**Folding grappling hook: product brief**

**Who needs it and why**
- Small-boat owners, anglers and land workers who recover sunken gear, pull down branches or hold a boat to a bank.
- They throw, lower or drag the hook on a rope. The rest of the time it rides in a bag, where a rigid hook snags everything.

**Goals**
- Catches on an edge, a branch or a sunken object, whichever way it lands.
- Opens and folds with bare hands, without tools.
- Stays open in flight and on a slack rope. Stays folded in the bag.
- Has no loose parts to drop in the water.

**Targets**
- Length: 240 mm at most, open or folded.
- Open span, point to point: at least 150 mm.
- Folded: fits a round pouch 80 mm across.
- Mass: 750 g at most.
- Load: 800 N steady pull on the rope without lasting bend, however the hook has caught, even by a single point.

**Must fit**
- Ropes of 8 to 10 mm, tied directly to the hook.

**Environment**
- Fresh water, mud and grit, with sea water now and then. The user can rinse it.
- Thrown against stone and dragged over it.

**Safety**
- Not for carrying or securing a person. No test standard is claimed.

**Volume, cost and making**
- 3,000 a year.
- A middle-priced product: cost matters, but it must outlast the cheap ones.
- Made by a small metal hardware shop. The volume pays for simple press tooling, but not for forging dies.

---

**What one caught point does to the hook**

The hard case is 800 N on one point. The hook tilts until the rope's line runs through the caught point, so the pull bends both claw and shaft. A slack rope, a throw and a bag put no steady pull on the hook, but they must not move the claws.

**Design decisions**

1. **Four claws that fold toward the rope.** With four claws reaching 85.5 mm from the axis, some claw reaches at least 85.5 × cos 45° = 60 mm in any direction. Three would leave 85.5 × cos 60° = 43 mm. Folding forward past the crown would make the hook about 192 + 85 = 277 mm long, over the limit. It would also put the rope load on the lock, because the load swings a claw toward the crown. Folded back, the claws lie along a shaft that is there anyway.

2. **A solid stop takes the load, and the lock only holds the claws on it.** The rope's line passes 84.5 mm from the pivot of the caught claw. Inboard of the pivot, a short heel rests on the collar with a lever of 12.8 mm. It presses with 800 × 84.5 / 12.8 = 5.3 kN. No hand-tightened clamp holds that. A seat can, but its reserve is thin, see the weak spots.

3. **One screw locks all four claws.** Grip, shaft and cap turn together in the collar's M8 × 1.25 thread. Tightening draws the cap onto the four heels. I considered a spring-loaded sliding ring, but grit can hold it half shut, and it adds a spring. The thread's lead angle is about 3°, so it does not run back under a straight pull. With 1.5 N·m from a wet hand and friction of 0.2, the cap squeezes with about 1500 / (0.2 × 11.6 + 1) = 450 N.
   - Five turns lift the cap 6.25 mm. The heels need 4.7 mm to swing past its chamfered rim. The shaft's shoulder then meets a flat floor in the collar.
   - Open, the heels stand 0.5 mm above the collar and 1.5 mm above the brackets, so the cap reaches them first.
   - Folded, the heels' noses stand 0.3 mm outside the cap's rim. The cap comes down between them onto the collar and bars their way back. The points can shake by about 0.3 × 85 / 15 = 1.7 mm.

4. **A hardened 10 mm shaft.** At the collar's guide the rope's lever is 81 mm, so bending gives 800 × 81 / 98 mm³ = 660 MPa. Drawn 304 yields near 400 MPa. A 12 mm shaft in 304 would see about 380 MPa, with no reserve for a snatch, and would thin the collar's wall from 3.7 to 2.7 mm. I use 420 toughened to yield at 800 MPa or more, with an induction-hardened shank. Close 10.1 mm bores in collar and grip take most of the bending on the plain shank, away from the studs.

5. **Claws cut from 5 mm plate.** Bending at the first gullet is about 410 MPa, before any notch effect. Soft 304 would bend, so the claws are 420, hardened to about 50 HRC. Five teeth at about 7 mm pitch line the hollow edge. The point is ground to 3.2 mm.

6. **Forks made from four bent brackets.** Milling the forks in one piece needs a blank 59 mm across and 21 mm high, about 450 g of bar for some 70 g of forks. Instead, four 2.5 mm sheet brackets are welded to the collar. Neighbouring wings, 5.4 mm apart, make the fork for one claw. A shoulder rivet through both wings keeps the fork open. With one point caught it takes about 6 kN. Half shears its 5.5 mm tail at 3000 / 23.8 = 126 MPa, and soft 304 yields there near 0.58 × 210 = 120 MPa, so the rivet must be thicker or harder.

7. **A grip that is also the rope eye.** The grip is a knurled bar 25 mm across and 60 mm long. Its 12 mm eye passes through flats 16 mm apart and takes 10 mm rope.

**How each piece is made, and what that asks**

- **Claw:** laser cut, drilled, hardened, ground and tumbled. The sharp teeth would chip a blanking punch. The gullets have a 0.8 mm radius against quench cracks. The hole is not ground after hardening, so it has 0.2 mm of play on its pin.
- **Bracket:** 304, pierced, bent and cut off in a press tool, then tumbled. The inside bend radius equals the sheet. The holes stay at least 5.3 mm from the bends.
- **Collar:** 304, turned, drilled and milled. All four seats are cut in one set-up, so that the claws open alike.
- **Shaft:** turned from toughened bar, with reliefs at both threads. The shank is hardened only outside the grip, so that both ends can still be drilled.
- **Cap:** 304, turned. Clamping face and thread are cut in one chucking, to keep them square.
- **Grip:** 304, turned and knurled, then milled and drilled.
- **Pivot rivet:** 304, cold headed, then set on an orbital riveter.
- **Bought:** two stainless spring pins, ISO 8752, 3 × 16.

**Order of assembly**

1. Hold the brackets round the collar in a jig by their holes, and weld them.
2. Tap the collar, after the heat of welding, and pickle the head.
3. Put each claw in its fork, push in its rivet and set the tail.
4. Screw in the shaft with anti-seize paste, because stainless threads gall.
5. Screw on the cap until the shaft's tip stands 1 mm proud.
6. Tighten the grip on the shaft's shoulder to 10 N·m.
7. Drill cap and grip together with the shaft, and drive in the spring pins.
8. Open, lock, fold and pull-test the hook.

**Check against the brief**

The model below does not yet have the turning eye that the weak spots call for, which holds up its release.

| Target | Verdict |
|---|---|
| Length, 240 mm at most | 217 mm, open or folded, without the turning eye; to be checked with it |
| Span, at least 150 mm | Met: 171 mm |
| Pouch, 80 mm | Met: 69 mm across the claws, about 71 mm with their shake |
| Mass, 750 g at most | About 640 g, which leaves 110 g for the turning eye; to be weighed with it |
| Rope, 8 to 10 mm | Met as drawn: 12 mm eye, which the turning eye must keep |
| 800 N on any catch | Not yet shown for every catch: with one point caught, the shaft's relief sees 650 MPa at most and yields from 800, but the seat comes near its limit and the rivet's tail passes it in soft 304; with two, the forks' sideways strength is not worked out; to be mended or worked out, then tested |
| Catches however it lands | To be tested by throwing and dragging |
| Bare hands, no tools | Met: five turns release it, at about 450 × (0.2 × 11.6 + 0.6) = 1.3 N·m against the 1.5 that locks it, and the claws swing by hand |
| Stays open and stays folded | Not met: the cap bars both ways, but a twisting rope can loosen it, see below; to be tested with one |
| No loose parts | Met: every piece is welded, riveted or pinned |
| Water and grit | The open head drains; to be tested |
| Stone, and outlasting cheap hooks | Not shown: fatigue at the relief's notch has to be worked out, impact and wear tested |
| Not for a person | No such use or test standard is claimed; the instructions must say so |
| Middle price | Not costed; to be priced at 3,000 a year, with press tool and rivet dies |

**Weak spots, open where I ask for a change or a sum**

- With one point caught at 800 N, the seat sees 5.3 kN / 18 mm² = 290 MPa, against about 315 MPa that 304 bears there. A hard snatch can mark it. Before release the collar's steel needs a stated, higher yield, or the seat more area.
- The shank tilts slightly in its guide and bends the relief of the crown stud. I estimate 530 to 650 MPa there at 800 N. Toughened 420 as usually sold yields from about 600 and could take a slight set, so the shaft's bar is toughened to yield at 800 MPa or more. That leaves a reserve of 800 / 650 = 1.2, but makes the bar slower to turn and drill. The guide limits how far the stud can bend.
- With two points caught, each claw also gets 400 × 0.415 × sin 45° = 117 N sideways. The forks are weakest in that direction, and whether they stay straight is not worked out. That sum is still owed; if they bend, the brackets need thicker sheet.
- Free claws have some side play, because the forks must accept plate at the top of its tolerance.
- A twisting rope can loosen the lock. The seats still carry the load, but the claws could fold once the rope goes slack. The rope's eye must become a swivel on the grip that, at 800 N, turns more easily than the lock. Its bearing has to be worked out, and it adds a part and may use some of the 240 − 217 = 23 mm of length left.
- 420 resists sea water less well than 304, so the hook needs rinsing.

design.py (build123d, millimetres) builds the pieces and their assembly, and ends with product, the parts list, where each made piece names the folder of its shop programs. Its other words: bodies: what moves as one, the first standing still; joins: how the copies of a body hold; joints: a tree, each at 0 in the pose drawn; after: joints that move first; holds_by: the pair that keeps a setting, or hand, or load; lifted: off the floor for this move; stops: copies that meet at the end of a range; order: each copy with the way it comes from, and how far; show: about six seconds of the product at work; stands: false if it is held, hung or bolted down; mounted: what a wall, door or bench holds; set: formed after fitting; carries: the load of its use; yearly: how many are made in a year; spec: the ratings, loads, sizes and flows of such a product.

FILE: design.py
from math import asin, atan2, cos, degrees, hypot, pi, radians, sin, sqrt, tan

from build123d import *


CLAWS = 4
THREAD, PITCH = 8, 1.25  # ISO metric M8 in grip, collar and cap
TAP_DRILL, DRILL_POINT, CENTRE_POINT = 6.8, 140, 60
EDGE = 0.5  # chamfer on turned edges

# Shaft: a plain shank with a shoulder and a threaded stud at each end, from 420 bar toughened to yield at 800 MPa or more
SHAFT_D = 10
GUIDE_D = 10.1  # bores in grip and collar that bear on the shank and keep most bending off the studs
STUD_L, STUD_EDGE, SHOULDER_EDGE, CENTRE_HOLE = 14, 1, 0.1, 2
RELIEF_D, RELIEF_L, RELIEF_FLAT, RELIEF_R = 6.4, 3.2, 1.6, 0.6
CROSS_D, CROSS_L, CROSS_WALL, CROSS_SLIT = 3, 16, 0.6, 0.3  # ISO 8752 spring pins in grip and cap, as squeezed from 3.4

# Grip
GRIP_D, GRIP_L, NOSE_R = 25, 60, 7
FLATS, FLAT_L = 16, 25
KNURL_TEETH, DIAMOND_L = 68, 2  # diamond knurl of 1 mm pitch, at 30 degrees
KNURL_CREST, KNURL_ROOT = GRIP_D - 0.04, GRIP_D - 0.75
EYE_D, EYE_Z, EYE_EDGE = 12, 12.5, 0.3
SOCKET_L, GRIP_TAPPED, GRIP_DRILLED = 14, 30, 34  # the shaft's shoulder is tightened on the socket's floor
GRIP_PIN_Z, GRIP_PIN_DEPTH = 51, 22

# Bracket
SHEET, BEND, BEND_R, CORNER_R = 2.5, 45, 2.5, 0.8
BRACKET_H, WING_REACH = 21, 29
SWEEP_AT, SWEEP_RISE, SWEEP_R = 17, 4.5, 32  # the wing's curved lower edge
PIVOT_R, PIVOT_H = 19.5, 12.5
SLOT = 5.4

# Collar: heights from the foot of the brackets
COLLAR_D, SLEEVE_L, MOUTH_D = 17.5, 26, 12.5
MOUTH_L = 2  # shallow, so that the guide is long and the shank tilts little in it
NECK_AF, NECK_H = 16, 22  # four flats, on which the webs lie over their whole height
NOTCH, SEAT_H = 5.8, 17  # the heels lie on the floors of four notches, clear of their sides
SEAT_BORE, THREAD_H = 8.4, 15  # the thread ends below the heels' seats, which cannot pinch it
STOP_H = 5  # flat floor of the guide: the shaft's shoulder meets it and ends the release
KNEE = NECK_AF / sqrt(2) - SLOT / 2  # where the backs of web and wing meet

# Pivot pin: a shoulder rivet, whose shoulder keeps the fork open while its tail is set
HEAD_D, HEAD_H, HEAD_R = 12, 2.4, 0.7
TAIL_D, TAIL_H, TAIL_R = 8, 4, 0.3
PIN_HOLE, TAIL_HOLE, PIN_PLAY = 7, 5.5, 0.2

# Claw: from its pivot, x outward and y toward the crown
CLAW_T = 5
POINT = (66, -53.5)
POINT_T = 3.2
POINT_TAPER = 4
BACK = [(2, 8.6), (20, 4.6), (40, -5.4), (61, -30.5)]
THROAT = [(-4, -9.5), (12, -9), (27.5, -12.5)]
BEAK_ROOT, BEAK_R = (54.5, -33), 130
TEETH, TOOTH_CENTRE, TOOTH_R, TOOTH_DEPTH, GULLET_R = 5, (2, -70), 60, 5, 0.8
FIRST_TOOTH, TOOTH_STEP, TOOTH_BACK = 66, 6.8, 5  # degrees about the teeth's centre
# Open, the cap clamps the heel's nose on its seat. Folded, the nose stands 0.3 outside the cap's rim, which bars its way back
HEEL_L, HEEL_H, HEEL_PAD, HEEL_ROOT = 14.6, 10, 3.5, 11
LEAD_R, LEAD_TURN, HEEL_ROOT_R = 2, 25, 5  # the nose's root leaves the seat on a short arc and sweeps on in a wide one
HEEL_SEAT = SEAT_H - PIVOT_H
HEEL_R = hypot(HEEL_L, HEEL_SEAT)

# Cap
CAP_D, CAP_T, CAP_EDGE = 32, 6.5, 0.8
HUB_D, HUB_EDGE, CAP_PIN_H = 16, 1.5, CAP_T + 2.2  # the hub takes the cross pin
HUB_H = CAP_PIN_H + 1.5 * CROSS_D - CAP_T  # it ends 1.5 pin diameters past the pin's centre
RELEASE_TURNS = 5  # lift the cap clear of the swinging heels

# Places along the shaft, from the end of the grip
BRACKET_Z = 180
PIVOT_Z = BRACKET_Z + PIVOT_H
CAP_Z = PIVOT_Z + HEEL_H
SHAFT_Z = GRIP_L - SOCKET_L
SHANK_L = BRACKET_Z + STOP_H - RELEASE_TURNS * PITCH - SHAFT_Z
SHAFT_TOP = CAP_Z + CAP_T + HUB_H + STUD_EDGE - SHAFT_Z
CROSS_Z = [GRIP_PIN_Z, CAP_Z + CAP_PIN_H]

# A claw folds until its point meets the shaft
FOLD = degrees(atan2(POINT[0], -POINT[1]) + asin((PIVOT_R - SHAFT_D / 2) / hypot(*POINT)))

TILT, ROLL, EYE_TURN = 20.6, 45, 21
POINT_DROP = (PIVOT_R + POINT[0] + POINT_T / 2) * sin(radians(ROLL))
LIFT = POINT_DROP * cos(radians(TILT)) - (PIVOT_Z + POINT[1]) * sin(radians(TILT))
POSE = Pos(0, 0, LIFT) * Rot(TILT - 90, 0, 0) * Rot(0, 0, ROLL)
SPINDLE = POSE * Rot(0, 0, EYE_TURN)
QUARTERS = [POSE * Rot(0, 0, 360 / CLAWS * i) for i in range(CLAWS)]
PIVOTS = [quarter * Pos(PIVOT_R, 0, PIVOT_Z) * Rot(90, 0, 0) for quarter in QUARTERS]

UP = (Align.CENTER, Align.CENTER, Align.MIN)
DOWN = (Align.CENTER, Align.CENTER, Align.MAX)


def drill_point(d, angle=DRILL_POINT):
    """Height of the cone that a drill leaves."""
    return d / 2 / tan(radians(angle / 2))


def claw_outline(stock=0):
    """The claw seen along its pin, with grinding stock on top of the heel if asked."""
    def on_row(radius, angle):
        return Vector(TOOTH_CENTRE) + Vector(radius, 0).rotate(Axis.Z, angle)

    angles = [FIRST_TOOTH - TOOTH_STEP * i for i in range(TEETH)]
    tips = [on_row(TOOTH_R, a) for a in angles]
    gullets = [on_row(TOOTH_R + TOOTH_DEPTH, a - TOOTH_BACK) for a in angles[:-1]] + [Vector(BEAK_ROOT)]
    top = HEEL_H + stock
    heel_top, heel_tip, heel_root = (-sqrt(HEEL_R ** 2 - top ** 2), top), (-HEEL_L, HEEL_SEAT), (-HEEL_ROOT, HEEL_SEAT)
    with BuildSketch() as outline:
        with BuildLine():
            Polyline(BACK[0], (-HEEL_PAD, top), heel_top)
            RadiusArc(heel_tip, heel_top, HEEL_R)
            seat = Line(heel_tip, heel_root)
            lead = JernArc(seat @ 1, seat % 1, LEAD_R, -LEAD_TURN)
            heel = JernArc(lead @ 1, lead % 1, HEEL_ROOT_R, LEAD_TURN - 90)
            TangentArc(heel @ 1, THROAT[0], tangent=heel % 1)
            back = ThreePointArc(*BACK[:3])
            bow = TangentArc(BACK[2], BACK[3], tangent=back % 1)
            TangentArc(BACK[3], POINT, tangent=bow % 1)
            RadiusArc(BEAK_ROOT, POINT, BEAK_R)
            Polyline(THROAT[2], *[corner for tooth in zip(tips, gullets) for corner in tooth])
            ThreePointArc(*THROAT)
        make_face()
        fillet([outline.vertices().sort_by_distance(root)[0] for root in [THROAT[2], *gullets]], GULLET_R)
    return outline.sketch


def make_claw():
    outline = claw_outline()
    with BuildPart() as claw:
        extrude(outline, CLAW_T / 2, both=True)
        Hole(PIN_HOLE / 2)
        # Both cheeks are ground thinner toward the point
        for side in (1, -1):
            normal = Vector(0, 0, side).rotate(Axis.X, side * POINT_TAPER)
            split(bisect_by=Plane((*POINT, side * POINT_T / 2), z_dir=normal), keep=Keep.BOTTOM)
    return claw.part


def make_bracket():
    back, face, inner_knee = SLOT / 2, SLOT / 2 + SHEET, KNEE + SHEET * tan(radians(BEND / 2))
    middle = Plane((0, 0, 0), z_dir=(1, -1, 0))
    with BuildPart() as bracket:
        # A narrow web lies on the collar's neck, with a wing bent from each side
        with BuildSketch():
            with BuildLine():
                outside = FilletPolyline((WING_REACH, back), (KNEE, back), (back, KNEE), radius=BEND_R + SHEET)
                inside = FilletPolyline((WING_REACH, face), (inner_knee, face), (face, inner_knee), radius=BEND_R)
                Line(outside @ 0, inside @ 0)
                Line(outside @ 1, inside @ 1)
            make_face()
        extrude(amount=BRACKET_H)
        with BuildSketch(Plane.XZ) as wing:
            Polygon((0, 0), (SWEEP_AT, 0), (WING_REACH, SWEEP_RISE), (WING_REACH, BRACKET_H), (0, BRACKET_H), align=None)
            fillet(wing.vertices().sort_by_distance((SWEEP_AT, 0))[0], SWEEP_R)
            fillet(wing.vertices().group_by(Axis.X)[-1], CORNER_R)
        extrude(amount=-WING_REACH, mode=Mode.INTERSECT)
        split(bisect_by=middle)
        mirror(about=middle)
        # One wing takes the shank of a pin, the other the tail of the next
        with Locations(Plane((PIVOT_R, face, PIVOT_H), z_dir=(0, 1, 0))):
            Hole(TAIL_HOLE / 2, SHEET)
        with Locations(Plane((face, PIVOT_R, PIVOT_H), z_dir=(1, 0, 0))):
            Hole(PIN_HOLE / 2, SHEET)
    return bracket.part


def make_pin():
    with BuildPart() as pin:
        Cylinder(HEAD_D / 2, HEAD_H, align=UP)
        fillet(pin.edges().filter_by(GeomType.CIRCLE), HEAD_R)
        Cylinder((PIN_HOLE - PIN_PLAY) / 2, SHEET + SLOT, align=DOWN)
        # The tail, as set: it fills its hole and is upset over the far wing
        Cylinder(TAIL_HOLE / 2, 2 * SHEET + SLOT, align=DOWN)
        with Locations((0, 0, -2 * SHEET - SLOT)):
            Cylinder(TAIL_D / 2, TAIL_H, align=DOWN)
        fillet(pin.edges().sort_by(Axis.Z)[0], TAIL_R)
    return pin.part


def make_collar():
    with BuildPart() as collar:
        Cylinder(COLLAR_D / 2, SLEEVE_L, align=DOWN)
        chamfer(collar.edges().sort_by(Axis.Z)[0], EDGE)
        with BuildSketch():
            Circle(COLLAR_D / 2)
            Rectangle(NECK_AF, NECK_AF, rotation=45, mode=Mode.INTERSECT)
        extrude(amount=NECK_H)
        with BuildSketch(Plane.XY.offset(SEAT_H)):
            for turn in (0, 90):
                Rectangle(2 * COLLAR_D, NOTCH, rotation=turn)
        extrude(amount=NECK_H - SEAT_H, mode=Mode.SUBTRACT)
        Hole(THREAD / 2)
        with Locations((0, 0, THREAD_H)):
            Cylinder(SEAT_BORE / 2, NECK_H - THREAD_H, align=UP, mode=Mode.SUBTRACT)
            Cone(0, SEAT_BORE / 2, drill_point(SEAT_BORE), align=DOWN, mode=Mode.SUBTRACT)
        with Locations((0, 0, -SLEEVE_L)):
            Cylinder(GUIDE_D / 2, SLEEVE_L + STOP_H, align=UP, mode=Mode.SUBTRACT)
        with Locations((0, 0, MOUTH_L - SLEEVE_L)):
            Cylinder(MOUTH_D / 2, MOUTH_L, align=DOWN, mode=Mode.SUBTRACT)
            Cone(MOUTH_D / 2, 0, drill_point(MOUTH_D), align=UP, mode=Mode.SUBTRACT)
    return collar.part


def shaft_end(length):
    """Radii and distances from a shoulder, over the thread's relief to the tip of a stud."""
    return [(SHAFT_D / 2, -SHOULDER_EDGE), (SHAFT_D / 2 - SHOULDER_EDGE, 0), (RELIEF_D / 2, 0), (RELIEF_D / 2, RELIEF_FLAT),
            (THREAD / 2, RELIEF_L), (THREAD / 2, length - STUD_EDGE), (THREAD / 2 - STUD_EDGE, length), (0, length)]


def make_shaft():
    foot = [(r, -z) for r, z in shaft_end(STUD_L)]
    crown = [(r, SHANK_L + z) for r, z in shaft_end(SHAFT_TOP - SHANK_L)]
    with BuildPart() as shaft:
        with BuildSketch(Plane.XZ) as section:
            Polygon(*foot[::-1], *crown, align=None)
            fillet([section.vertices().sort_by_distance((RELIEF_D / 2, z))[0] for z in (0, SHANK_L)], RELIEF_R)
        revolve()
        with Locations((0, 0, SHAFT_TOP)):
            Cone(0, CENTRE_HOLE / 2, drill_point(CENTRE_HOLE, CENTRE_POINT), align=DOWN, mode=Mode.SUBTRACT)
        with Locations(*[Plane.YZ.shift_origin((0, 0, z - SHAFT_Z)) for z in CROSS_Z]):
            Hole(CROSS_D / 2)
    return shaft.part


def make_cap():
    with BuildPart() as cap:
        Cylinder(CAP_D / 2, CAP_T, align=UP)
        chamfer(cap.edges().sort_by(Axis.Z)[0], CAP_EDGE)
        chamfer(cap.edges().sort_by(Axis.Z)[-1], EDGE)
        Cylinder(HUB_D / 2, CAP_T + HUB_H, align=UP)
        chamfer(cap.edges().sort_by(Axis.Z)[-1], HUB_EDGE)
        Hole(THREAD / 2)
        with Locations(Plane.YZ.shift_origin((0, 0, CAP_PIN_H))):
            Hole(CROSS_D / 2)
    return cap.part


def make_cross_pin():
    with BuildPart() as cross_pin:
        Cylinder(CROSS_D / 2, CROSS_L)
        chamfer(cross_pin.edges().filter_by(GeomType.CIRCLE), CROSS_WALL / 2)
        Hole(CROSS_D / 2 - CROSS_WALL)
        with Locations((CROSS_D / 2, 0)):
            Box(CROSS_D, CROSS_SLIT, CROSS_L, mode=Mode.SUBTRACT)
    return cross_pin.part


def knurled_bar():
    """A bar covered in pyramids. Crests and roots alternate like a chessboard, half a diamond apart."""
    def node(i, j):
        d = KNURL_CREST if (i + j) % 2 else KNURL_ROOT
        return d / 2 * cos(pi * i / KNURL_TEETH), d / 2 * sin(pi * i / KNURL_TEETH), j * DIAMOND_L / 2

    around, rows = range(2 * KNURL_TEETH), 2 * GRIP_L // DIAMOND_L
    faces = [[node(i, j) for i in around] for j in (0, rows)]
    for j in range(rows):
        for i in around:
            crest, root = (i, i + 1) if (i + j) % 2 else (i + 1, i)
            groove = [node(root, j), node(crest, j + 1)]
            faces += [[*groove, node(crest, j)], [*groove, node(root, j + 1)]]
    return Solid(Shell([Face(Wire.make_polygon(corners)) for corners in faces]))


def make_grip():
    knurl = knurled_bar()
    with BuildPart() as grip:
        Cylinder(GRIP_D / 2, GRIP_L, align=UP)
        fillet(grip.edges().sort_by(Axis.Z)[0], NOSE_R)
        chamfer(grip.edges().sort_by(Axis.Z)[-1], EDGE)
        with PolarLocations(FLATS / 2, 2):
            Box(GRIP_D, GRIP_D, FLAT_L, align=(Align.MIN, Align.CENTER, Align.MIN), mode=Mode.SUBTRACT)
        with Locations(*[Plane((side * FLATS / 2, 0, EYE_Z), z_dir=(side, 0, 0)) for side in (1, -1)]):
            CounterSinkHole(EYE_D / 2, EYE_D / 2 + EYE_EDGE, counter_sink_angle=90)
        with Locations((0, 0, GRIP_L)):
            Hole(GUIDE_D / 2, SOCKET_L)
            Hole(THREAD / 2, GRIP_TAPPED)
            Hole(TAP_DRILL / 2, GRIP_DRILLED)
        with Locations(Pos(0, 0, GRIP_L - GRIP_DRILLED) * Rot(180, 0, 0)):
            Cone(TAP_DRILL / 2, 0, drill_point(TAP_DRILL), align=UP, mode=Mode.SUBTRACT)
        with Locations(Plane((GRIP_D / 2, 0, GRIP_PIN_Z), z_dir=(1, 0, 0))):
            Hole(CROSS_D / 2, GRIP_PIN_DEPTH)
        add(knurl, mode=Mode.INTERSECT)
    return grip.part


if __name__ == "__main__":
    claw, bracket, pin = make_claw(), make_bracket(), make_pin()
    collar, shaft, cap, grip, cross_pin = make_collar(), make_shaft(), make_cap(), make_grip(), make_cross_pin()
    assembly = Compound(children=[
        POSE * Location((0, 0, BRACKET_Z)) * collar,  # Collar-1
        *[quarter * Location((0, 0, BRACKET_Z)) * bracket for quarter in QUARTERS],  # Bracket
        *[pivot * claw for pivot in PIVOTS],  # Claw
        *[pivot * Location((0, 0, SLOT / 2 + SHEET)) * pin for pivot in PIVOTS],  # Pin
        SPINDLE * Location((0, 0, SHAFT_Z)) * shaft,  # Shaft-1
        SPINDLE * Location((0, 0, CAP_Z)) * cap,  # Cap-1
        SPINDLE * grip,  # Grip-1
        *[SPINDLE * Location((0, 0, z), (0, 90, 0)) * cross_pin for z in CROSS_Z],  # Cross pin
    ])


def spot(place, *point):
    return list((place * Pos(*point)).position)


def way(place, *direction):
    return list((place * Pos(*direction)).position - place.position)


def thread(male, start, end):
    return {"male": male, "d": THREAD, "pitch": PITCH, "from": [0, 0, start], "to": [0, 0, end]}


def stainless(folder, *threads, grade=304):
    return {"folder": folder, "material": f"stainless steel {grade}", "finish": "stainless steel", "threads": list(threads)}


FORKS = list(enumerate(PIVOTS, 1))
TO_CROWN, TO_EYE = way(POSE, 0, 0, 1), way(POSE, 0, 0, -1)
RELEASED = 360 * RELEASE_TURNS
# Working load on the rope in newtons, however the hook has caught, even by one point; not for carrying a person.
RATING = 800

product = {
    "name": "Folding four-claw grappling hook",
    "yearly": 3000,
    "pieces": {
        "Collar": stainless("collar", thread(False, THREAD_H, STOP_H)),
        "Bracket": stainless("bracket"),
        "Claw": stainless("claw", grade=420),
        "Pin": {**stainless("pin"), "set": True},
        "Shaft": stainless("shaft", thread(True, -STUD_L, -RELIEF_L), thread(True, SHAFT_TOP, SHANK_L + RELIEF_L), grade=420),
        "Cap": stainless("cap", thread(False, 0, CAP_T + HUB_H)),
        "Grip": stainless("grip", thread(False, SHAFT_Z, GRIP_L - GRIP_TAPPED)),
        "Cross pin": {"bought": f"spring pin ISO 8752 {CROSS_D} x {CROSS_L} A2", "material": "stainless spring steel 301",
                      "finish": "stainless steel"},
    },
    "bodies": {
        "head": ["Collar-1"],
        "spindle": ["Shaft-1", "Cap-1", "Grip-1", "Cross pin-1", "Cross pin-2"],
        **{f"claw {n}": [f"Claw-{n}"] for n, _ in FORKS},
    },
    "joins": [
        # A jig, centred in the collar's notches, holds the brackets by their holes. Each web is laser welded through over its
        # whole flat, 4.2 x 21, and TIG welded 1.5 deep across its foot and its top, 7 long; all is dressed flush
        *[[f"Bracket-{n}", "Collar-1", "weld"] for n, _ in FORKS],
        *[[f"Pin-{n}", f"Bracket-{n}", "stake"] for n, _ in FORKS],
        *[[f"Cross pin-{n}", copy, "press"] for n, hub in enumerate(("Grip-1", "Cap-1"), 1) for copy in (hub, "Shaft-1")],
    ],
    "joints": [
        {"name": "lock", "type": "screw", "on": "head", "moves": "spindle", "at": spot(POSE, 0, 0, PIVOT_Z),
         "axis": TO_CROWN, "pitch": PITCH, "range": [0, RELEASED], "lifted": True},
        # A claw swings free while the cap is lifted. With the claws folded, the cap runs 0.5 further and is tightened on the collar
        *[{"name": f"fold {n}", "type": "hinge", "on": "head", "moves": f"claw {n}", "at": spot(pivot, 0, 0, 0),
           "axis": way(pivot, 0, 0, -1), "range": [0, FOLD], "after": {"lock": RELEASED},
           "holds_by": ["Cap-1", f"Claw-{n}"], "lifted": True} for n, pivot in FORKS],
    ],
    "stops": [
        {"joint": "lock", "at": 0, "between": ["Cap-1", "Claw-1"]},
        {"joint": "lock", "at": RELEASED, "between": ["Shaft-1", "Collar-1"]},
        *[{"joint": f"fold {n}", "at": 0, "between": [f"Claw-{n}", "Collar-1"]} for n, _ in FORKS],
        *[{"joint": f"fold {n}", "at": FOLD, "between": [f"Claw-{n}", "Shaft-1"]} for n, _ in FORKS],
    ],
    "order": [
        {"put": ["Collar-1"]},
        *[{"put": [f"Bracket-{n}"], "from": way(quarter, sqrt(0.5), sqrt(0.5), 0), "travel": 30} for n, quarter in enumerate(QUARTERS, 1)],
        *[{"put": [f"Claw-{n}"], "from": way(pivot, 1, 0, 0), "travel": 30} for n, pivot in FORKS],
        *[{"put": [f"Pin-{n}"], "from": way(pivot, 0, 0, 1), "travel": 20} for n, pivot in FORKS],
        # Shaft, cap and grip are screwed in along their moves, the shaft with anti-seize paste
        {"put": ["Shaft-1"], "from": TO_EYE, "travel": 65},
        # The cap is set by the shaft's tip and the grip tightened to 10 N m; each is then drilled with the shaft and pinned
        {"put": ["Cap-1"], "from": TO_CROWN, "travel": 15},
        {"put": ["Grip-1"], "from": TO_EYE, "travel": 30},
        {"put": ["Cross pin-1", "Cross pin-2"], "from": way(SPINDLE, 1, 0, 0), "travel": 25},
    ],
    "show": [
        {"move": {"lock": RELEASED}, "seconds": 1},
        {"move": {f"fold {n}": FOLD for n, _ in FORKS}, "seconds": 1.3},
        {"move": {"lock": 0}, "seconds": 1},
        {"move": {"lock": RELEASED}, "seconds": 1},
        {"move": {f"fold {n}": 0 for n, _ in FORKS}, "seconds": 1.3},
        {"move": {"lock": 0}, "seconds": 1},
    ],
    "stands": False,
    "mounted": ["Claw-1", "Claw-2"],
    "carries": [{"on": ["Grip-1"], "newtons": RATING, "way": TO_EYE}],
    "spec": {
        "grams": 700,
        "loads": [
            {"on": "Grip-1", "newtons": RATING, "way": TO_EYE, "at": spot(POSE, 0, 0, EYE_Z - EYE_D / 2)},
            {"joint": "lock", "newton_metres": 1.5},
        ],
    },
}
